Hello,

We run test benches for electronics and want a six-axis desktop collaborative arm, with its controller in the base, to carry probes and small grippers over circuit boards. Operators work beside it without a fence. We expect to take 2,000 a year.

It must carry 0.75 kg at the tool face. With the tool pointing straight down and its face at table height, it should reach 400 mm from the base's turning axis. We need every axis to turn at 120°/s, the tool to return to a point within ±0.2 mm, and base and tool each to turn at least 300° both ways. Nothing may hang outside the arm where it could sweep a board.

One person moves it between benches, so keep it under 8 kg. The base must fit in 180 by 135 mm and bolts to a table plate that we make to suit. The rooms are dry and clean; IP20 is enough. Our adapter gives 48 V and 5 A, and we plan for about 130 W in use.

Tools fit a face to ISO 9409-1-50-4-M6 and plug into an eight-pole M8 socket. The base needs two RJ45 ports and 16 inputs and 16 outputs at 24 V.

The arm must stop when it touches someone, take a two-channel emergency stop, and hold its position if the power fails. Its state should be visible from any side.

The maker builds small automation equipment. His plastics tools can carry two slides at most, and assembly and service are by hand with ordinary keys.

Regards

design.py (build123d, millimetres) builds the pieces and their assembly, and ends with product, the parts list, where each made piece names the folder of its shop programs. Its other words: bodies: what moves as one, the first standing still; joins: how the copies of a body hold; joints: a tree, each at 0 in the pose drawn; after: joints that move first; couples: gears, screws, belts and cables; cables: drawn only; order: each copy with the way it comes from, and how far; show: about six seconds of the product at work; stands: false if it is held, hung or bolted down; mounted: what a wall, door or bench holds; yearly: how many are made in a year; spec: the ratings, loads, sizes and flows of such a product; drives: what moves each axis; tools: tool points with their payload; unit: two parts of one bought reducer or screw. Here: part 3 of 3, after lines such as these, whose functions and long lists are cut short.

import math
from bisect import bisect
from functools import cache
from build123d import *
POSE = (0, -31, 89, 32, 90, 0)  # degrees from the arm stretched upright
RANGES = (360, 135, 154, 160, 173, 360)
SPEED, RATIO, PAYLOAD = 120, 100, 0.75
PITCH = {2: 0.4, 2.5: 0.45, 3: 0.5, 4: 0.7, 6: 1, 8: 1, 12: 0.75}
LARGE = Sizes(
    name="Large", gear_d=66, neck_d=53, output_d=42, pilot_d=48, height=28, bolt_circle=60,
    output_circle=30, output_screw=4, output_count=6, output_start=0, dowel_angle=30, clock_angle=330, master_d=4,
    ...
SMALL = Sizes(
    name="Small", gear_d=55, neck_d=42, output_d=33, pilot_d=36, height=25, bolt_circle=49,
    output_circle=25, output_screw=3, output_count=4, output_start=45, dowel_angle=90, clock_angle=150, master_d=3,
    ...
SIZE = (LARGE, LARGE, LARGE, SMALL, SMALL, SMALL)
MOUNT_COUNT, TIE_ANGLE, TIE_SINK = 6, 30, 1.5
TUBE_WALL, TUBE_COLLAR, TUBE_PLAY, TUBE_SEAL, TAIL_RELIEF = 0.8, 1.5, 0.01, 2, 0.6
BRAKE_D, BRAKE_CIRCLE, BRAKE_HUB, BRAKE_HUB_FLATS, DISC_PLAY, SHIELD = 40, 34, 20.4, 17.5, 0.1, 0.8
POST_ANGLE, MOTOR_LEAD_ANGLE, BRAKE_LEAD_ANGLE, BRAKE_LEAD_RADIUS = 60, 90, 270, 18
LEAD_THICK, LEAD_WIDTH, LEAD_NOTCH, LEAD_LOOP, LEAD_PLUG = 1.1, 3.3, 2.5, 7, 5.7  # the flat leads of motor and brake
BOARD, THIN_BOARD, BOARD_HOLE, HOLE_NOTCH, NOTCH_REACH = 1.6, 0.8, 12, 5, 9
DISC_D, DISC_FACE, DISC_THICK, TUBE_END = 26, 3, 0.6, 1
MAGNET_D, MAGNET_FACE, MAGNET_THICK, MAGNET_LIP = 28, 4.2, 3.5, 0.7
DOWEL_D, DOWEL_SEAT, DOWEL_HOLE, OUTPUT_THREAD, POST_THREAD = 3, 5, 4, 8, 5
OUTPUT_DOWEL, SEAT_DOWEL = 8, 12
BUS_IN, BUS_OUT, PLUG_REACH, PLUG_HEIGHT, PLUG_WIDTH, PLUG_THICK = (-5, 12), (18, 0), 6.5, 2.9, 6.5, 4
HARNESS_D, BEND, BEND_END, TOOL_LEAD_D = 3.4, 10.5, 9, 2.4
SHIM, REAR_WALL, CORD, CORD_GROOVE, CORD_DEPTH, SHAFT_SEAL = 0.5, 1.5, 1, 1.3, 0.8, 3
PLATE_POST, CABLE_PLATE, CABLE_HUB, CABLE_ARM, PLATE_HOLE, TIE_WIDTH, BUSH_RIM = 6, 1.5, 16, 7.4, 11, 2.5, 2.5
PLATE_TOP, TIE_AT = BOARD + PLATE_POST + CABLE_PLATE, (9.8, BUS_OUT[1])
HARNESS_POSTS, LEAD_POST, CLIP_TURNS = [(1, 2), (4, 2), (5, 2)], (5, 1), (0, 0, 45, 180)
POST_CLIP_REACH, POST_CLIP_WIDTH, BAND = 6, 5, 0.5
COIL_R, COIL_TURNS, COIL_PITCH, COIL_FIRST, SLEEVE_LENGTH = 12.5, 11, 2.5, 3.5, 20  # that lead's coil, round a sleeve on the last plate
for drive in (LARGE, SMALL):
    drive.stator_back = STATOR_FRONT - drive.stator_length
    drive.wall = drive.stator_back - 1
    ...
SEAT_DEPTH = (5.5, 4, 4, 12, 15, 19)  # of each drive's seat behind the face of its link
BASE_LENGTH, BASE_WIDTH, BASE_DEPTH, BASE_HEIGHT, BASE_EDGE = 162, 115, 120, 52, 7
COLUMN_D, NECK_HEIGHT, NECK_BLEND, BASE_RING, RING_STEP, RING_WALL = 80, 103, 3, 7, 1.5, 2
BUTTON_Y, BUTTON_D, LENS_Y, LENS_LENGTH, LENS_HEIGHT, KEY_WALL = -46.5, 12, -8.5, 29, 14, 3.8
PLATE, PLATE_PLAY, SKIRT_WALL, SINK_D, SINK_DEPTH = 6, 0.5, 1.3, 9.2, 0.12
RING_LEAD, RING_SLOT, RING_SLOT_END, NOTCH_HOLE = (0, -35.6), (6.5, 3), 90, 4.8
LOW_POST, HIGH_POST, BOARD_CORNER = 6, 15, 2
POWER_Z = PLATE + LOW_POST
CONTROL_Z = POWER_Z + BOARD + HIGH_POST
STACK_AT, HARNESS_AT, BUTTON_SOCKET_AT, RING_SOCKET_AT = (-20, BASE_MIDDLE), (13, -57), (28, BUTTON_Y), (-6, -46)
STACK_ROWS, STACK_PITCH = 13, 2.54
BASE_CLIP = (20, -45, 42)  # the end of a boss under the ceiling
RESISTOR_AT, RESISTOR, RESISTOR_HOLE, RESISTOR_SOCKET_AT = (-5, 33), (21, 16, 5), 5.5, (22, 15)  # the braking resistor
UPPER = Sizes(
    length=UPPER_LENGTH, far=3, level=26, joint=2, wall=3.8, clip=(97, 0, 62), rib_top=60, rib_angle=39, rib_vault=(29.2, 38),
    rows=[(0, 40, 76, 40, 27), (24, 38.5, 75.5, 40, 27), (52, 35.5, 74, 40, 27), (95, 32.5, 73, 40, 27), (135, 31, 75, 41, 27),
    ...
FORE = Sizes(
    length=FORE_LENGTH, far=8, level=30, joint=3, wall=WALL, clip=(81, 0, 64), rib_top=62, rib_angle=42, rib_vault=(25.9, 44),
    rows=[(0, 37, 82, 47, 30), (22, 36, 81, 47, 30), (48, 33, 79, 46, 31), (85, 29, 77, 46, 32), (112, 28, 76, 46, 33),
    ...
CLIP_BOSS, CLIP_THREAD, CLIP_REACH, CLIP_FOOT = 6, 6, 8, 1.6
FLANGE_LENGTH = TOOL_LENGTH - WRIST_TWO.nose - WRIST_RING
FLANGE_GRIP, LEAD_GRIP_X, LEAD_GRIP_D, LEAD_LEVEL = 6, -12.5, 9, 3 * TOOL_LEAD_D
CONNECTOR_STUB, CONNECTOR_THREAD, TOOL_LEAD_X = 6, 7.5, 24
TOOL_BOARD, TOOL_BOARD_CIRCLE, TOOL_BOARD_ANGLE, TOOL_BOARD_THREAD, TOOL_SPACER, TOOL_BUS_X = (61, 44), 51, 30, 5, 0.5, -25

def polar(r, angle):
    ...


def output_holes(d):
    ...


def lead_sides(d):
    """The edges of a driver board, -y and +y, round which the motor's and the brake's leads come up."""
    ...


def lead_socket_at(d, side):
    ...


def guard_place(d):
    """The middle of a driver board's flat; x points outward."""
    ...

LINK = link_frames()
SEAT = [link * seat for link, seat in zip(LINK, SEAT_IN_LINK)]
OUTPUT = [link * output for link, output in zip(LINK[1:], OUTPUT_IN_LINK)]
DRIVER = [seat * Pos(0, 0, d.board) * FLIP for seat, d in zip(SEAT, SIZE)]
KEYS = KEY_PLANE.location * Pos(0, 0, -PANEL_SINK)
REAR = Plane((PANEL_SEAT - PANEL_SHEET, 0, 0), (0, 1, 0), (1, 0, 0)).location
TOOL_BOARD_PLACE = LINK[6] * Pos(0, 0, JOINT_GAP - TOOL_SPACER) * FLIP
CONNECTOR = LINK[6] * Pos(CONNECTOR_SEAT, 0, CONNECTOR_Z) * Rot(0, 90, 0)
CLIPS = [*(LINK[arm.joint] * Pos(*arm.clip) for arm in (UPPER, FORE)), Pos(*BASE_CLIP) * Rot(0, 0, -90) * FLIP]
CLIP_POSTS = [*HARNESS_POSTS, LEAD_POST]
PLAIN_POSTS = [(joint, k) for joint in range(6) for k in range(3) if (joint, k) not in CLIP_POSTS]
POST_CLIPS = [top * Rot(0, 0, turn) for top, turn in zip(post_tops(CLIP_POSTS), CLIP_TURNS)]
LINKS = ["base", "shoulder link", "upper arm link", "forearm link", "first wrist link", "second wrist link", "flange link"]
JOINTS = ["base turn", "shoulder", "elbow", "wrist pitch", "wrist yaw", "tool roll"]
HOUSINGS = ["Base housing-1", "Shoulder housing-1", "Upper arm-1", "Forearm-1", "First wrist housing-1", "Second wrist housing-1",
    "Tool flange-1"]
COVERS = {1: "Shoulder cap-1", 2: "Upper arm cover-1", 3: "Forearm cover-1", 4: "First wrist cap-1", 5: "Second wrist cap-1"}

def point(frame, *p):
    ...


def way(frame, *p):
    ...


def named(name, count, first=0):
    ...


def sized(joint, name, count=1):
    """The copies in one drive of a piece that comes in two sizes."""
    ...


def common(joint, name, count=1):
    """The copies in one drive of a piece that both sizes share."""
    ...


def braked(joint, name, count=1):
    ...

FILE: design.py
def output_screws(joint):
    return sized(joint, "output screw", 6) if joint < 3 else named(("First wrist screw", "Second wrist screw",
        "Flange screw")[joint - 3], 4)


def drive_screws(joint):
    return common(joint, "Drive screw", MOUNT_COUNT) if joint < 5 else named("Last drive screw", MOUNT_COUNT)


def bush(joint):
    return sized(joint, "cable bush") if joint < 5 else []


def on_plate(joint, name, posts):
    """The copies on one cable plate of a piece that stands on these posts."""
    return [f"{name}-{n}" for n, (k, _) in enumerate(posts, 1) if k == joint]


def post_clips(joint):
    return on_plate(joint, "Post clip", HARNESS_POSTS) + on_plate(joint, "Lead clip", [LEAD_POST])


def tied(joint, name):
    """The last drive has no tie: its outgoing lead is the coiled one."""
    return common(joint, name) if joint < 5 else []


def channel(joint):
    return [] if SIZE[joint].brake_length else [f"Lead channel-{joint - 2}"]


def driver_connectors(joint):
    return common(joint, "Bus connector", 2) + sized(joint, "motor connector") + braked(joint, "Brake connector")

def fixed_parts(joint):
    singles = ("motor housing", "bearing plate", "encoder shield", "driver board", "cable plate", "gear body", "stator", "bearing shim",
        "shaft seal", "gear seal", "edge guard")
    return [*(sized(joint, name)[0] for name in singles), *sized(joint, "bearing outer ring", 2), *sized(joint, "board post", 3),
            *driver_connectors(joint), *common(joint, "Output encoder head"), *channel(joint), *braked(joint, "Brake magnet"),
            *braked(joint, "Brake screw", 3), *common(joint, "Cable plate post", 3), *on_plate(joint, "Cable plate screw", PLAIN_POSTS),
            *post_clips(joint), *on_plate(joint, "Post clip screw", CLIP_POSTS), *tied(joint, "Cable pad"), *tied(joint, "Cable tie"),
            *common(joint, "Tie screw", 2), *common(joint, "Seat dowel"), *drive_screws(joint)]


def rotor_parts(joint):
    singles = ("rotor shaft", "rotor", "wave generator", "tube seal", "motor encoder ring", "tube bearing outer ring")
    return [*(sized(joint, name)[0] for name in singles), *sized(joint, "bearing inner ring", 2), *braked(joint, "Brake hub"),
            *braked(joint, "Brake disc")]


def output_parts(joint):
    singles = ("flexspline", "cable tube", "tube bearing inner ring", "output encoder disc")
    return [*(sized(joint, name)[0] for name in singles), *common(joint, "Output dowel"), *output_screws(joint), *bush(joint)]


def drive_joins(joint):
    one = lambda name: sized(joint, name)[0]
    bonded = (("stator", "motor housing"), ("rotor", "rotor shaft"), ("wave generator", "rotor shaft"),
        ("motor encoder ring", "rotor shaft"), ("tube bearing outer ring", "motor encoder ring"), ("cable tube", "flexspline"),
        ("output encoder disc", "cable tube"), ("edge guard", "driver board"))
    return [*([one(a), one(b), "glue"] for a, b in bonded),
            *([inner, one("rotor shaft"), "press"] for inner in sized(joint, "bearing inner ring", 2)),
            *([outer, one(seat), "glue"] for outer, seat in zip(sized(joint, "bearing outer ring", 2), ("bearing plate", "motor housing"))),
            *([name, one(notched), "glue"] for name in channel(joint) for notched in ("encoder shield", "driver board")),
            *([hub, one("rotor shaft"), "glue"] for hub in braked(joint, "Brake hub")),
            [*common(joint, "Output dowel"), one("flexspline"), "press"], [*common(joint, "Seat dowel"), one("motor housing"), "press"],
            [one("shaft seal"), one("bearing plate"), "press"], [one("tube seal"), one("wave generator"), "press"],
            *([tie, one("cable plate"), "tie"] for tie in tied(joint, "Cable tie")),
            *([pad, one("cable plate"), "glue"] for pad in tied(joint, "Cable pad")),
            *([name, HOUSINGS[joint + 1], "press"] for name in bush(joint)),
            *([plug, one("driver board"), "solder"] for plug in driver_connectors(joint) + common(joint, "Output encoder head"))]


def put(copies, frame=Location(), direction=(0, 0, 1), travel=40):
    return {"put": copies, "from": way(frame, *direction), "travel": travel}


def cable_plate_steps(joint):
    """The plate goes on once the outgoing length of harness is plugged, and that length is then tied to its tongue."""
    fitting = put(tied(joint, "Cable pad") or ["Coil sleeve-1"], DRIVER[joint], (0, 0, -1 if joint < 5 else 1), 10)
    return [{"group": f"cable plate {joint + 1}", "steps": [{"put": sized(joint, "cable plate")}, fitting]},
        put([f"@cable plate {joint + 1}"], DRIVER[joint], travel=15),
        put(on_plate(joint, "Cable plate screw", PLAIN_POSTS), DRIVER[joint], travel=15),
        *({"put": [tie], "in_place": "tied"} for tie in tied(joint, "Cable tie"))]


def drive_steps(joint):
    """Rotor, encoder magnet and driver board are built aside, then the whole drive."""
    seat, n, back = SEAT[joint], joint + 1, (0, 0, -1)
    one = lambda name: sized(joint, name)
    bearings = list(zip(sized(joint, "bearing inner ring", 2), sized(joint, "bearing outer ring", 2)))
    posts, shield = put(sized(joint, "board post", 3), seat, back, 30), put(one("encoder shield"), seat, back, 30)
    brake = [posts, put(braked(joint, "Brake hub"), seat, back), put(braked(joint, "Brake magnet") + braked(joint, "Brake disc"), seat, back),
        shield, put(braked(joint, "Brake screw", 3), seat, back)]
    return [
        {"group": f"rotor {n}", "steps": [{"put": one("rotor shaft")}, put(one("rotor"), seat, back, 50),
            put(list(bearings[0]), seat, travel=25), put(list(bearings[1]), seat, back)]},
        {"group": f"magnet {n}", "steps": [{"put": one("motor encoder ring")},
            put(one("tube bearing inner ring") + one("tube bearing outer ring"), seat, travel=15)]},
        {"group": f"driver {n}", "steps": [{"put": one("driver board")}, put(driver_connectors(joint), seat, back, 10),
            put(common(joint, "Output encoder head"), seat, travel=10), put(one("edge guard"), DRIVER[joint] * guard_place(SIZE[joint]), (1, 0, 0), 5)]},
        {"group": f"drive {n}", "steps": [
            {"put": one("motor housing")}, put(common(joint, "Seat dowel"), seat, travel=15), put(one("bearing shim"), seat),
            put(one("stator"), seat), put([f"@rotor {n}"], seat, travel=60),
            put(one("bearing plate"), seat, travel=25),
            put(one("shaft seal"), seat, travel=15), put(one("gear seal"), seat, travel=15),
            put(one("wave generator"), seat, travel=15), put(one("tube seal"), seat, travel=10),
            put(one("gear body") + one("flexspline"), seat, travel=20), put(common(joint, "Tie screw", 2), seat),
            put(one("cable tube"), seat, travel=85),
            put(common(joint, "Output dowel"), seat, travel=15), *(brake if SIZE[joint].brake_length else [shield, posts]),
            put([f"@magnet {n}"], seat, back, 15), put(one("output encoder disc"), seat, back, 15),
            put([f"@driver {n}"], seat, back, 15), *(put([name], seat, back, 15) for name in channel(joint)),
            put(common(joint, "Cable plate post", 3), seat, back, 15),
            *(cable_plate_steps(joint) if joint < 5 else [])]}]


def joint_steps(joint):
    """A drive goes into its link from the front; the next link goes over it and is screwed on from under its cover."""
    seat, link = SEAT[joint], ["@flange"] if joint == 5 else [HOUSINGS[joint + 1]]
    rings = {0: [put(["Ring board-1"]), put(["Base light ring-1"])], 5: [put(["Wrist light ring-1"], seat)]}.get(joint, [])
    return [*drive_steps(joint), put([f"@drive {joint + 1}"], seat, travel=75), put(drive_screws(joint), seat),
            *rings, put(link, seat), put(output_screws(joint) + bush(joint), seat, travel=22)]


POWER_SOCKETS = ["Supply socket-1", "Stop socket-1", "Output socket-1", "Encoder socket-1", "Stacking header-1", "Harness connector-1",
    "Button connector-1", "Resistor connector-1"]
CONTROL_SOCKETS = ["Input socket-1", *named("Network socket", 2), "Ring connector-1"]
DOWN = (0, 0, -1)
ORDER = [
    {"put": ["Base housing-1"]}, put(["Indicator lens-1", "Power button-1"], KEYS, travel=20),
    {"put": ["Button nut-1"], "path": [[-14, 0, -0.25], [0, 0, -40]]},
    {"group": "flange", "steps": [
        {"put": ["Tool flange-1"]}, put(["Tool connector-1"], CONNECTOR, travel=10),
        put(["Lead grip-1", *named("Tool board spacer", 3)], TOOL_BOARD_PLACE, travel=12),
        put(["Tool board-1"], TOOL_BOARD_PLACE, travel=10), put(named("Tool board screw", 3), TOOL_BOARD_PLACE, travel=10)]},
    *(step for joint in range(6) for step in joint_steps(joint)), *cable_plate_steps(5),
    *(put([f"{name}-{k + 1}"], clip) for k, clip in enumerate(CLIPS) for name in ("Harness clip", "Clip screw")),
    *(put(copies, DRIVER[k], travel=10) for k, _ in HARNESS_POSTS for copies in (post_clips(k), on_plate(k, "Post clip screw", CLIP_POSTS))),
    {"group": "power", "steps": [{"put": ["Power board-1"]}, put(POWER_SOCKETS, travel=20)]},
    {"group": "controller", "steps": [{"put": ["Controller board-1"]}, put(CONTROL_SOCKETS, travel=20),
        put(["Stacking socket-1"], direction=DOWN, travel=20)]},
    {"group": "electronics", "steps": [{"put": ["Bottom plate-1"]}, put(["Braking resistor-1"]), put(["Resistor screw-1"]),
        put(named("Low post", 5)), put(["@power"]), put(named("High post", 4)), put(["@controller"]), put(named("Base board screw", 5))]},
    put(["@electronics"], direction=DOWN, travel=50), put(named("Plate screw", 3), direction=DOWN, travel=20),
    put(named("Notch screw", 3), travel=55),
    put(["Socket panel-1"], REAR, DOWN, 10), put(named("Panel screw", 4), REAR, DOWN, 10),
    *(put([name], LINK[k], travel=80) for k, name in COVERS.items())]


UP, LEFT, RIGHT = (0, 0, 1), (0, -1, 0), (0, 1, 0)


def circling(r, angle, z, rise=0, spread=0):
    """A point of a lead that runs clockwise round a driver's axis, and its direction there."""
    c, s = polar(1, angle)
    return (r * c, r * s, z), (s + spread * c, spread * s - c, rise)


def through_clip(link, clip, lead, sense=-1):
    """sense: the way along the clip's y."""
    return [(link, clip, (POST_CLIP_REACH, end * POST_CLIP_WIDTH / 2, lead / 2 + BAND), (0, sense, 0)) for end in (-sense, sense)]


# In shoulder and wrists the harness bends out of its bush and passes the driver's edge guard. A free loop over the cable plate takes the
# twist and ends in a clip; from there a bow that never moves leads to the plug, and gives when that is drawn.
ENTRY = {1: [((38, 0, 0), (-1, 0, 0)), ((38 - BEND, 0, BEND), UP)], 4: [((0, 0, -32.5), UP), ((-BEND, 0, BEND - 32.5), (-1, 0, 0))],
    5: [((35.5, 0, -1), (-1, 0, 0)), ((35.5 - BEND, 0, BEND - 1), UP)]}
FREE_LOOP = {
    1: [circling(23, 345, 20, 0.6, -0.6), circling(17, 270, 22), circling(17, 180, 21, -0.1), circling(17, 90, 17, -0.1),
        circling(20, 0, 11.5, -0.1, 0.5)],
    4: [circling(17.5, 10, 22.5, 0.3, -0.5), circling(14, 270, 24), circling(14, 180, 21, -0.1), circling(14, 90, 18, -0.1),
        circling(18, 5, 13.5, -0.2, 0.5)],
    5: [((14.5, 22.5, 33.5), UP), ((17.5, 10.5, 46.5), (1, -5, 0)), ((20, -1.5, 33), DOWN), ((20, -1.5, 28), DOWN)]}
BOW = {1: [circling(29, 240, 10, -0.1), circling(30, 185, 7, -0.1)], 4: [circling(24.5, 240, 9.5, -0.1), circling(24.5, 180, 6.5, -0.1)],
    5: [circling(26, 250, 11.5, 0, -0.3), circling(25, 180, 7, -0.1, -0.1)]}


def harness_ways(link):
    """The harness inside a link, from its output face on: each has a loop or a long run to take the twist before its clip."""
    if link in ENTRY:
        clip = POST_CLIPS[list(ENTRY).index(link)]
        return [*((link, LINK[link], *p) for p in ENTRY[link]), *((link, DRIVER[link], *p) for p in FREE_LOOP[link]),
            *through_clip(link, clip, HARNESS_D), *((link, DRIVER[link], *p) for p in BOW[link])]
    arm = UPPER if link == 2 else FORE
    x, _, z = arm.clip
    top, run = z + CLIP_FOOT, (1, 0, 0)
    plug = arm.far + SEAT_DEPTH[link] - SIZE[link].board + BOARD + PLUG_HEIGHT
    ways = [((0, 0, top - BEND), UP), ((BEND, 0, top), run), ((x - 4, CLIP_REACH, top), run), ((x + 4, CLIP_REACH, top), run),
        ((arm.length - 34, BUS_IN[1], top - 1), run), ((arm.length - 16, BUS_IN[1], plug), run)]
    return [(link, LINK[link], *p) for p in ways]


def tool_lead_ways():
    """From the last driver's outgoing plug to its clip, up the service coil, over into the sleeve and down the cable tube.
    With 1 m free between clip and grip, a turn of the flange only winds the coil from 11 turns to 10 or 12."""
    start = PLATE_TOP + BAND + TOOL_LEAD_D / 2
    height = lambda turns: start + COIL_FIRST * min(turns, 1) + COIL_PITCH * max(turns - 1, 0)
    coil = [circling(COIL_R, 180 - 90 * k, height(k / 4), COIL_PITCH / (math.tau * COIL_R)) for k in range(1, 4 * COIL_TURNS + 1)]
    top = height(COIL_TURNS)
    before = [((BUS_OUT[0] - PLUG_REACH, 0, BOARD + PLUG_HEIGHT), (-1, 0, 0)), ((4.5, -4, 4.5), (-7, -11, 1)), ((-2.5, -10.5, 6.5), (-11, -3, 4))]
    after = [circling(COIL_R, 90, top + 5.7, 0.33), ((10, -0.5, top + 3.7), (-5, -10, -8)), ((2.5, -2.5, top - 4.8), (-5, 3, -6)),
        ((0, 0, 22), DOWN), ((0, 0, 0), DOWN)]
    return [*((5, DRIVER[5], *p) for p in before), *through_clip(5, POST_CLIPS[-1], TOOL_LEAD_D, 1), *((5, DRIVER[5], *p) for p in coil + after)]


# The base's three leads each lie in a loop, which lets the bottom plate down far enough to unplug them.
HARNESS_LOOP = [((HARNESS_AT[0], HARNESS_AT[1] + PLUG_REACH, POWER_Z + BOARD + PLUG_HEIGHT), RIGHT), ((13, -40, 27), UP),
    ((-0.5, -48.5, 37.5), (-2, -2, -1)), ((-15, -73, 37), LEFT), ((-3, -85, 38), (1, 0, 0)),
    *(((BASE_CLIP[0] - CLIP_REACH, BASE_CLIP[1] + y, BASE_CLIP[2] - CLIP_FOOT), RIGHT) for y in (-22, -4, 4))]
BUTTON_LOOP = [((36, -52.5, 26), LEFT), ((33, -66, 30), LEFT), ((27, -72, 31), (-1, 0, 0)), ((21, -66, 31), RIGHT),
    ((25, -52.5, 31), (1, 2, 0)), ((*BUTTON_SOCKET_AT, 24.5), DOWN), ((*BUTTON_SOCKET_AT, POWER_Z + BOARD + LEAD_PLUG), DOWN)]
RING_LOOP = [((*RING_SOCKET_AT, CONTROL_Z + BOARD + LEAD_PLUG), UP), ((-10, -51, 42.5), (-4, -5, 0)), ((-18, -70, 43), LEFT),
    ((-25, -77, 43), (-1, 0, 0)), ((-32, -70, 43), RIGHT), ((-22, -42, 44), (1, 1, 0)), ((-7, RING_LEAD[1], 45), (1, 0, 0)),
    ((*RING_LEAD, BASE_HEIGHT), UP), ((*RING_LEAD, NECK_HEIGHT + RING_STEP), UP)]
RESISTOR_LEAD = [((RESISTOR_AT[0] + RESISTOR[0] - RESISTOR_HOLE, RESISTOR_AT[1], PLATE + RESISTOR[2] / 2), (1, 0, 0)), ((19, 30, 16), UP),
    ((21, 21.5, 24), (1, -4, 0)), ((*RESISTOR_SOCKET_AT, POWER_Z + BOARD + LEAD_PLUG), DOWN)]


def in_base(loop):
    return [(0, LINK[0], *p) for p in loop]


def cable(d, finish, *through):
    return {"d": d, "finish": finish, "through": [[LINKS[link], point(frame, *p), way(frame, *direction)]
            for link, frame, p, direction in through]}


def bus_in(joint):
    return joint, DRIVER[joint], (BUS_IN[0] - PLUG_REACH, BUS_IN[1], BOARD + PLUG_HEIGHT), (1, 0, 0)


def through_joint(joint):
    """From a driver's outgoing plug under its tie, down into the cable tube and along it."""
    z = BOARD + PLUG_HEIGHT
    return [(joint, DRIVER[joint], (BUS_OUT[0] - PLUG_REACH, 0, z), (-1, 0, 0)), (joint, DRIVER[joint], (BEND_END, 0, z), (-1, 0, 0)),
            (joint, DRIVER[joint], (BEND_END - BEND, 0, z - BEND), DOWN), (joint + 1, OUTPUT[joint], (0, 0, -8), UP)]


def flat_lead(joint, side):
    """From the stator (side -1) or the brake through the driver board's notch, and over in a loop into its socket."""
    d = SIZE[joint]
    radius, start = (d.lead_radius, d.stator_back) if side < 0 else (BRAKE_LEAD_RADIUS + LEAD_THICK / 2, d.shield + SHIELD)
    (x, y), notch, top = lead_socket_at(d, side), side * d.lead_radius, BOARD + LEAD_PLUG
    ways = [((0, side * radius, d.board - start), UP), ((0, notch, 0), UP), ((0, notch, top), UP),
        ((x / 2, (y + notch) / 2, top + LEAD_LOOP / 2), (x, y - notch, 0)), ((x, y, top), DOWN)]
    return cable(LEAD_THICK, "black rubber", *((joint, DRIVER[joint], *p) for p in ways))


def made(name, material, finish):
    return {name: {"folder": name.lower().replace(" ", "_"), "material": material, "finish": finish}}


def bought(name, what, finish=None, material=None, grams=None, threads=None):
    return {name: {key: value for key, value in dict(bought=what, finish=finish, material=material, grams=grams,
            threads=threads).items() if value}}


def thread(male, d, start, end):
    return {"male": male, "d": d, "pitch": PITCH[d], "from": list(start), "to": list(end)}


def bought_post(name, d, length, stud):
    threads = [thread(True, d, (0, 0, 0), (0, 0, -stud)), thread(False, d, (0, 0, length), (0, 0, length - POST_THREAD))]
    return bought(name, f"hexagon spacer M{d} x {length}, male-female", "brass", "brass C360", threads=threads)


def drive_pieces(d, size, bearing, tail_bearing, grams):
    n, steel = d.name, "alloy steel 42CrMo4"
    gear = (f"strain wave reducer size {size}, {RATIO}:1, hollow cup type with crossed roller bearing and lip seal, "
        f"{d.rated} Nm rated, {d.peak} Nm peak")
    motor = f"frameless servo motor {d.stator_d} mm, 48 V {d.watts} W, {d.torque} Nm rated, {d.amps} A peak"
    taps = [thread(False, d.output_screw, (x, y, d.height), (x, y, d.height - OUTPUT_THREAD)) for x, y in output_holes(d)]
    return {
        **made(f"{n} motor housing", "aluminium 6061-T6", "aluminium"), **made(f"{n} bearing plate", "aluminium 6061-T6", "aluminium"),
        **made(f"{n} rotor shaft", "stainless steel 303", "stainless steel"),
        **made(f"{n} cable tube", "stainless steel 303", "stainless steel"),
        **made(f"{n} encoder shield", "galvanised steel DX51D", "zinc steel"),
        **made(f"{n} driver board", "FR4", "green"),
        **bought(f"{n} gear body", gear, "steel", steel, grams[0]), **bought(f"{n} flexspline", gear, "steel", steel, grams[1], taps),
        **bought(f"{n} wave generator", gear, "steel", steel, grams[2]),
        **bought(f"{n} stator", motor, "copper", "copper", grams[3]), **bought(f"{n} rotor", motor, "blackened steel", steel, grams[4]),
        **bought(f"{n} bearing inner ring", f"BEARING {bearing}"), **bought(f"{n} bearing outer ring", f"BEARING {bearing}"),
        **bought(f"{n} tube bearing inner ring", tail_bearing, "steel", "bearing steel 100Cr6"),
        **bought(f"{n} tube bearing outer ring", tail_bearing, "steel", "bearing steel 100Cr6"),
        **bought(f"{n} motor encoder ring", f"two-pole NdFeB encoder ring {MAGNET_D} x {d.shaft_d + 1} on an aluminium hub, bore {d.shaft_d}",
            "nickel", steel),
        **bought(f"{n} output encoder disc", ENCODER, "aluminium", "aluminium 6061-T6"),
        **made(f"{n} cable plate", "aluminium 5052-H32", "aluminium"),
        **bought(f"{n} bearing shim", f"shim ring {d.bearing_d - 3} x {d.bearing_d - 0.2} x {SHIM}, in steps of 0.02", "steel", "stainless steel 303"),
        **bought(f"{n} edge guard", f"nylon U edging for {BOARD} mm board, {d.guard_length} mm long", "white plastic", "PA6"),
        **bought(f"{n} shaft seal", f"NBR lip seal G {d.shaft_d} x {d.bearing_d - 3} x {SHAFT_SEAL}", "black rubber", "rubber"),
        **bought(f"{n} tube seal", f"NBR lip seal G {d.tube_d} x {d.tube_d + 2 * TUBE_SEAL} x {SHAFT_SEAL}", "black rubber", "rubber"),
        **bought(f"{n} gear seal", f"ORING {d.stator_d + 1}x{CORD}"),
        **bought(f"{n} cable bush", f"ribbed EPDM cable bush for a {d.cable_hole} mm hole", "black rubber", "rubber"),
        **bought_post(f"{n} board post", 2.5, d.post_length, 5),
        **bought(f"{n} motor connector", f"keyed plug and socket, 3 poles, {math.ceil(d.amps)} A", "white plastic", "PA6")}


GREY, WHITE = "#3d3f3f paint", "#f0f0ee plastic"
GREEN = "#46be64 plastic"
BRAKE = "spring-applied disc brake 40 mm with square hub, 24 V 4 W, 0.4 Nm"
ENCODER = f"absolute encoder kit: iC-PZ2656 read head on a solder-on SPI carrier, and its reflective {DISC_D} mm code disc on a hub"
BUS_PLUG = ("keyed side-entry plug and socket, 2 x 4 poles, 1.25 mm pitch, 2.8 A a pole", "black plastic", "PA6")
PIECES = {}
for entry in (
        *(made(name[:-2], "aluminium A380", GREY) for name in HOUSINGS[:6]), *(made(name[:-2], "ABS", WHITE) for name in COVERS.values()),
        made("Tool flange", "aluminium 6061-T6", "aluminium"), made("Bottom plate", "mild steel S235", "zinc steel"),
        made("Socket panel", "aluminium 5052-H32", GREY),
        made("Indicator lens", "PC", "#343636 plastic"), made("Base light ring", "PC", GREEN), made("Wrist light ring", "PC", GREEN),
        *(made(name, "FR4", "green") for name in ("Ring board", "Tool board", "Power board", "Controller board")),
        drive_pieces(LARGE, 17, 6802, "ball bearing 6700 ZZ, 10 x 15 x 4", (210, 140, 50, 95, 30)),
        drive_pieces(SMALL, 11, 6802, "ball bearing 6700 ZZ, 10 x 15 x 4", (135, 70, 30, 52, 12)),
        bought("Output encoder head", ENCODER, "black plastic", "FR4"),
        bought("Lead channel", "nylon U channel 2.5 x 4.3, cut to length", "white plastic", "PA6"),
        bought("Coil sleeve", f"sleeved EPDM grommet for an {PLATE_HOLE} mm hole, bore 8.4", "black rubber", "rubber"),
        *(bought(name, f"vinyl-coated steel P clip {size} mm", "black plastic", "mild steel S235")
            for name, size in (("Post clip", 3.2), ("Lead clip", 2.2))),
        bought("Brake magnet", BRAKE, "blackened steel", "mild steel S235", 70), bought("Brake disc", BRAKE, "steel", "mild steel S235", 4),
        bought("Brake hub", BRAKE, "steel", "mild steel S235", 5),
        bought("Bus connector", *BUS_PLUG), bought("Harness connector", *BUS_PLUG),
        bought("Lead grip", "slit EPDM plug for a 9 mm hole and a 2.4 mm lead", "black rubber", "rubber"),
        bought("Braking resistor", "thick-film resistor 68 ohm, TO-247, rated 50 W, with leads", "black plastic", "PBT-GF30", 6),
        *(bought(name, f"keyed plug and socket, {poles} poles, 2 A", "white plastic", "PA6")
            for name, poles in (("Brake connector", 2), ("Button connector", 2), ("Resistor connector", 2), ("Ring connector", 3))),
        bought("Supply socket", "DC socket 5.5 x 2.5, 48 V 8 A", "black plastic", "PBT-GF30"),
        bought("Network socket", "RJ45 socket with magnetics", "nickel", "PBT-GF30"),
        *(bought(f"{name} socket", f"pluggable terminal header, {poles} poles, 3.5 mm pitch", "#3c9650 plastic", "PA6")
            for name, poles in (("Stop", 6), ("Output", 18), ("Input", 18), ("Encoder", 6))),
        bought("Stacking header", f"stacking pin header 2 x {STACK_ROWS}, {STACK_PITCH} mm", "black plastic", "PBT-GF30"),
        bought("Stacking socket", f"socket strip 2 x {STACK_ROWS}, {STACK_PITCH} mm", "black plastic", "PBT-GF30"),
        bought("Power button", "push button 12 mm, momentary, 24 V 1 A", "#343636 plastic", "PA6",
            threads=[thread(True, BUTTON_D, (0, 0, 0), (0, 0, -9))]),
        bought("Button nut", "panel nut M12 x 0.75", "nickel", "brass C360", threads=[thread(False, BUTTON_D, (0, 0, 0), (0, 0, 2))]),
        bought("Tool connector", "M8 panel connector, 8 poles, 30 V 1.5 A, with leads", "nickel", "brass C360",
            threads=[thread(True, 8, (0, 0, 0), (0, 0, -CONNECTOR_STUB))]),
        bought("Harness clip", "nylon P clip 3.2 mm", "white plastic", "PA6"),
        bought("Tool board spacer", "nylon spacer 5 x 2.2 x 0.5", "white plastic", "PA6"),
        bought_post("Low post", 3, LOW_POST, 5), bought_post("High post", 3, HIGH_POST, 6),
        bought_post("Cable plate post", 2.5, PLATE_POST, 5), bought("Cable tie", "cable tie 2.5 x 100", "white plastic", "PA6"),
        bought("Cable pad", "self-adhesive EPDM pad, 1.8 mm thick", "black rubber", "rubber"),
        bought("Output dowel", f"ISO2338 3x{OUTPUT_DOWEL}"), bought("Seat dowel", f"ISO2338 3x{SEAT_DOWEL}"),
        bought("Plate screw", "ISO10642 M4x12"), bought("Panel screw", "ISO7380 M3x6"),
        *(bought(f"{name} screw", f"ISO4762 {size}") for name, size in (
            ("Base board", "M3x6"), ("Notch", "M4x40"), ("Clip", "M3x6"), ("Tool board", "M2x5"), ("Brake", "M2.5x16"),
            ("Cable plate", "M2.5x5"), ("Post clip", "M2.5x6"), ("Tie", "M3x12"), ("Drive", "M3x20"), ("Last drive", "M3x18"),
            ("Large output", "M4x10"), ("First wrist", "M3x10"), ("Second wrist", "M3x16"), ("Flange", "M3x12"),
            ("Resistor", "M3x10")))):
    PIECES.update(entry)

CARRIED = {2: ["Harness clip-1", "Clip screw-1"], 3: ["Harness clip-2", "Clip screw-2"], 5: ["Wrist light ring-1", "Coil sleeve-1"],
           6: ["Tool connector-1", "Tool board-1", "Lead grip-1", *named("Tool board spacer", 3), *named("Tool board screw", 3)]}
SENSE = (1, -1, 1, -1, 1, 1)  # the joints' positive sense against their outputs' directions
# Elbow and wrist pitch have their whole range with the tool turned sideways; otherwise the controller stops them short of the upper arm.
STRETCHED = {"elbow": {"shoulder": -POSE[1], "wrist pitch": -POSE[3], "wrist yaw": -POSE[4]},
    "wrist pitch": {"elbow": -POSE[2], "wrist yaw": -POSE[4]}}


def scan(*values, seconds):
    return {"move": dict(zip(JOINTS, values)), "seconds": seconds}


product = {
    "name": "Six-axis desktop collaborative arm",
    "yearly": 2000,
    "pieces": PIECES,
    "bodies": {
        LINKS[0]: [HOUSINGS[0], *fixed_parts(0)],
        **{LINKS[k]: [HOUSINGS[k], *output_parts(k - 1), *([COVERS[k], *fixed_parts(k)] if k in COVERS else []), *CARRIED.get(k, [])]
            for k in range(1, 7)},
        **{f"{name} rotor": rotor_parts(k) for k, name in enumerate(JOINTS)}},
    # Glue is a retaining compound on the drives' round seats, tape under the cable pads, and elsewhere a peelable silicone
    # Every screw and post also has medium threadlocker, and the cable tie goes round harness and pad as well as the plate
    # A rotor is located both ways: each bearing stands between a shoulder of the shaft and one of its seat, the rear one on a shim.
    "joins": [
        *(join for k in range(6) for join in drive_joins(k)), *([name, HOUSINGS[k], "snap"] for k, name in COVERS.items()),
        *([name, HOUSINGS[0], "glue"] for name in ("Indicator lens-1", "Base light ring-1", "Ring board-1")),
        ["Wrist light ring-1", HOUSINGS[5], "glue"], ["Coil sleeve-1", *sized(5, "cable plate"), "press"],
        *([name, "Power board-1", "solder"] for name in POWER_SOCKETS),
        *([name, "Controller board-1", "solder"] for name in [*CONTROL_SOCKETS, "Stacking socket-1"])],
    # The ranges are the controller's, with no stop blocks. An output encoder reads one turn; each driver stores its angle and count of
    # turns at every standstill, and a joint that wakes at another angle stays off until the operator has confirmed its turn.
    # A dowel on each side clocks a drive in its two links, and its driver holds the zero that was taken with the mastering pin.
    "joints": [
        *({"name": name, "type": "hinge", "on": LINKS[k], "moves": LINKS[k + 1], "at": point(OUTPUT[k], 0, 0, 0),
            "axis": way(OUTPUT[k], 0, 0, SENSE[k]), "range": [-RANGES[k] - POSE[k], RANGES[k] - POSE[k]],
           **({"after": STRETCHED[name]} if name in STRETCHED else {})} for k, name in enumerate(JOINTS)),
        *({"name": f"{name} motor", "type": "hinge", "on": LINKS[k], "moves": f"{name} rotor", "at": point(SEAT[k], 0, 0, 0),
            "axis": way(SEAT[k], 0, 0, SENSE[k])} for k, name in enumerate(JOINTS))],
    "couples": [{"follows": f"{name} motor", "drive": name, "ratio": -RATIO, "between": sized(k, "wave generator") + sized(k, "flexspline"),
        "unit": True} for k, name in enumerate(JOINTS)],
    # The three wrist joints have no brake. At a stop their drivers, which stay on 24 V, short the windings; with all power off
    # only the friction of reducers and seals holds them, and a full payload may sink slowly.
    "drives": [{"joint": name, "by": sized(k, "stator") + sized(k, "rotor"), "rated": SIZE[k].rated, "peak": SIZE[k].peak, "speed": SPEED,
        "brake": bool(SIZE[k].brake_length)} for k, name in enumerate(JOINTS)],
    "tools": [{"on": "Tool flange-1", "at": point(LINK[6], 0, 0, FLANGE_LENGTH), "payload_kg": PAYLOAD}],
    # Rails. 48 V, 5 A comes from the outside adapter to the supply socket and its 5 A fuse on the power board.
    #   5 V standby, under 1 mA: for the power button's on/off controller, which starts and stops the 24 V converter. With that off
    #     every rail below is dead. A short press lets the processor park the arm first; a long one switches off without it.
    #   48 V drive rail, for the motors: behind two transistors (100 V, 37 A) in series, which ramp it up. Each is on only while its own
    #     channel of the stop socket is closed and the controller asks for it; before each start the controller tries them singly and
    #     reads the voltage behind each. Above 54 V a chopper feeds the braking resistor on the bottom plate.
    #   24 V, 4 A: from a converter on the power board, for the controller. It stays on at a stop. Its branches have self-resetting fuses
    #     that hold their loads on the warm board: one of 3.3 A for the 2 A of the inputs, the 16 short-proof outputs and the belt encoder,
    #     one of 1.85 A for the arm's logic and tool port, and one of 1.1 A for the stop socket.
    #   24 V brake rail, 0.5 A: through the stop socket's first channel and a switch that is on only while the second one is closed and
    #     the controller asks for both drive channels, so that every stop drops the brakes whatever a driver does or the motors feed back.
    #     A hold-to-run key on that socket's third pair feeds it with the drive rail off; the drivers then lift the brakes one at a time,
    #     with the windings shorted, and the arm can be moved by hand.
    #   24 V tool supply, 0.5 A: through a current-limited switch on the tool board, which is off until it is asked for and latches off
    #     in a short. The tool's two outputs draw through it too, and are off at reset.
    #   5 V, 2 A: from a converter on the controller board for the base ring's LEDs, and one on the tool board for the wrist ring's.
    #   6 V, 0.6 A: from a 60 V converter on each driver board, fed by 24 or 48 V, for its gate driver and its regulators of 5 and 3.3 V.
    #   3.3 V: made on each board that has logic, for its own chips and sensors.
    #   The controller reads the drive rail's current, opens both channels if it stays over 3.5 A, and keeps all rails together
    #     within the adapter's 240 W.
    # Each motor (3 A peak large, 1 A small) has a bridge of six transistors on its driver board, with a shunt and an amplifier in each
    #   leg, and a flat three-core lead to its connector on the board's open side.
    # Each brake (24 V, 0.17 A) has a low-side switch on its driver board and a flat two-core lead. Both encoder sensors of a joint sit
    #   on its driver board: the optical read head faces the output's code disc, a magnetic sensor the rotor's ring.
    # The power button and the braking resistor have two-core leads to the power board, the ring board a three-core lead to the
    #   controller board, and the tool connector six leads to the tool board; its other two poles are free.
    # The harness (two wires each for 48 V and return, 24 V, brake rail, CAN pair) runs in six plugged lengths from the power board to
    #   each driver board in turn, through the cable tubes. Each is loose fine-strand wires in a braided sleeve, drawn as one cable
    # The tool board's own lead (24 V, return, CAN pair) is a PUR cable with a heat-set coil, and plugs into the last driver.
    "cables": [
        cable(HARNESS_D, "black rubber", *in_base(HARNESS_LOOP), bus_in(0)),
        *(cable(HARNESS_D, "black rubber", *through_joint(k - 1), *harness_ways(k), bus_in(k)) for k in range(1, 6)),
        cable(TOOL_LEAD_D, "black rubber", *tool_lead_ways(), (6, LINK[6], (0, 0, 0), UP),
            *((6, LINK[6], (x, 0, LEAD_LEVEL), (-1, 0, 0)) for x in (-LEAD_LEVEL, TOOL_BUS_X + LEAD_LEVEL)),
            (6, TOOL_BOARD_PLACE, (TOOL_BUS_X, 0, 0), UP)),
        cable(0.8, "black rubber", (6, CONNECTOR, (0, 0, -CONNECTOR_STUB), DOWN), (6, LINK[6], (TOOL_LEAD_X - 1, 0, 4.5), DOWN),
            (6, TOOL_BOARD_PLACE, (TOOL_LEAD_X, 0, 0), (0, 0, 1))),
        *(flat_lead(k, side) for k, d in enumerate(SIZE) for side in lead_sides(d)),
        cable(LEAD_THICK, "black rubber", *in_base(RESISTOR_LEAD)),
        cable(1.8, "black rubber", (0, KEYS, (BUTTON_Y, 0, -14), DOWN), *in_base(BUTTON_LOOP)),
        cable(1.8, "black rubber", *in_base(RING_LOOP))],
    # Every lead is finished and tested beforehand: its plug passes each hole on its way. The first five drives carry their outgoing
    # lengths of harness, which are drawn through the next link as it goes on; the tool board's lead comes in with the flange,
    # its coil pulled straight. Each incoming length is plugged beside the cable plate's arms, and then clipped.
    # Five drivers are changed under their covers, the first one and the base's boards from below, the tool board with the flange, and
    # the ring board once the shoulder is off. A drive comes out once the link that it turns is off; in the shoulder and both wrists
    # the next drive must first make way for the key.
    "order": ORDER,
    "show": [scan(-35, 60, -5, -55, 0, 0, seconds=1.6), scan(35, 60, -5, -55, 0, 190, seconds=1.6),
        scan(35, 78, -40, -38, 0, 190, seconds=0.6),
             scan(-35, 78, -40, -38, 0, 0, seconds=1.6), scan(-10, 30, -20, -70, -60, -180, seconds=1.5),
             scan(0, 0, 0, 0, 0, 0, seconds=1.5)],
    "stands": False,
    "mounted": ["Bottom plate-1"],
    "spec": {"grams": 7200, "volts": 48, "watts": 130, "ip": 20, "mates": [["Tool flange-1", "PCD 50"]]},
}
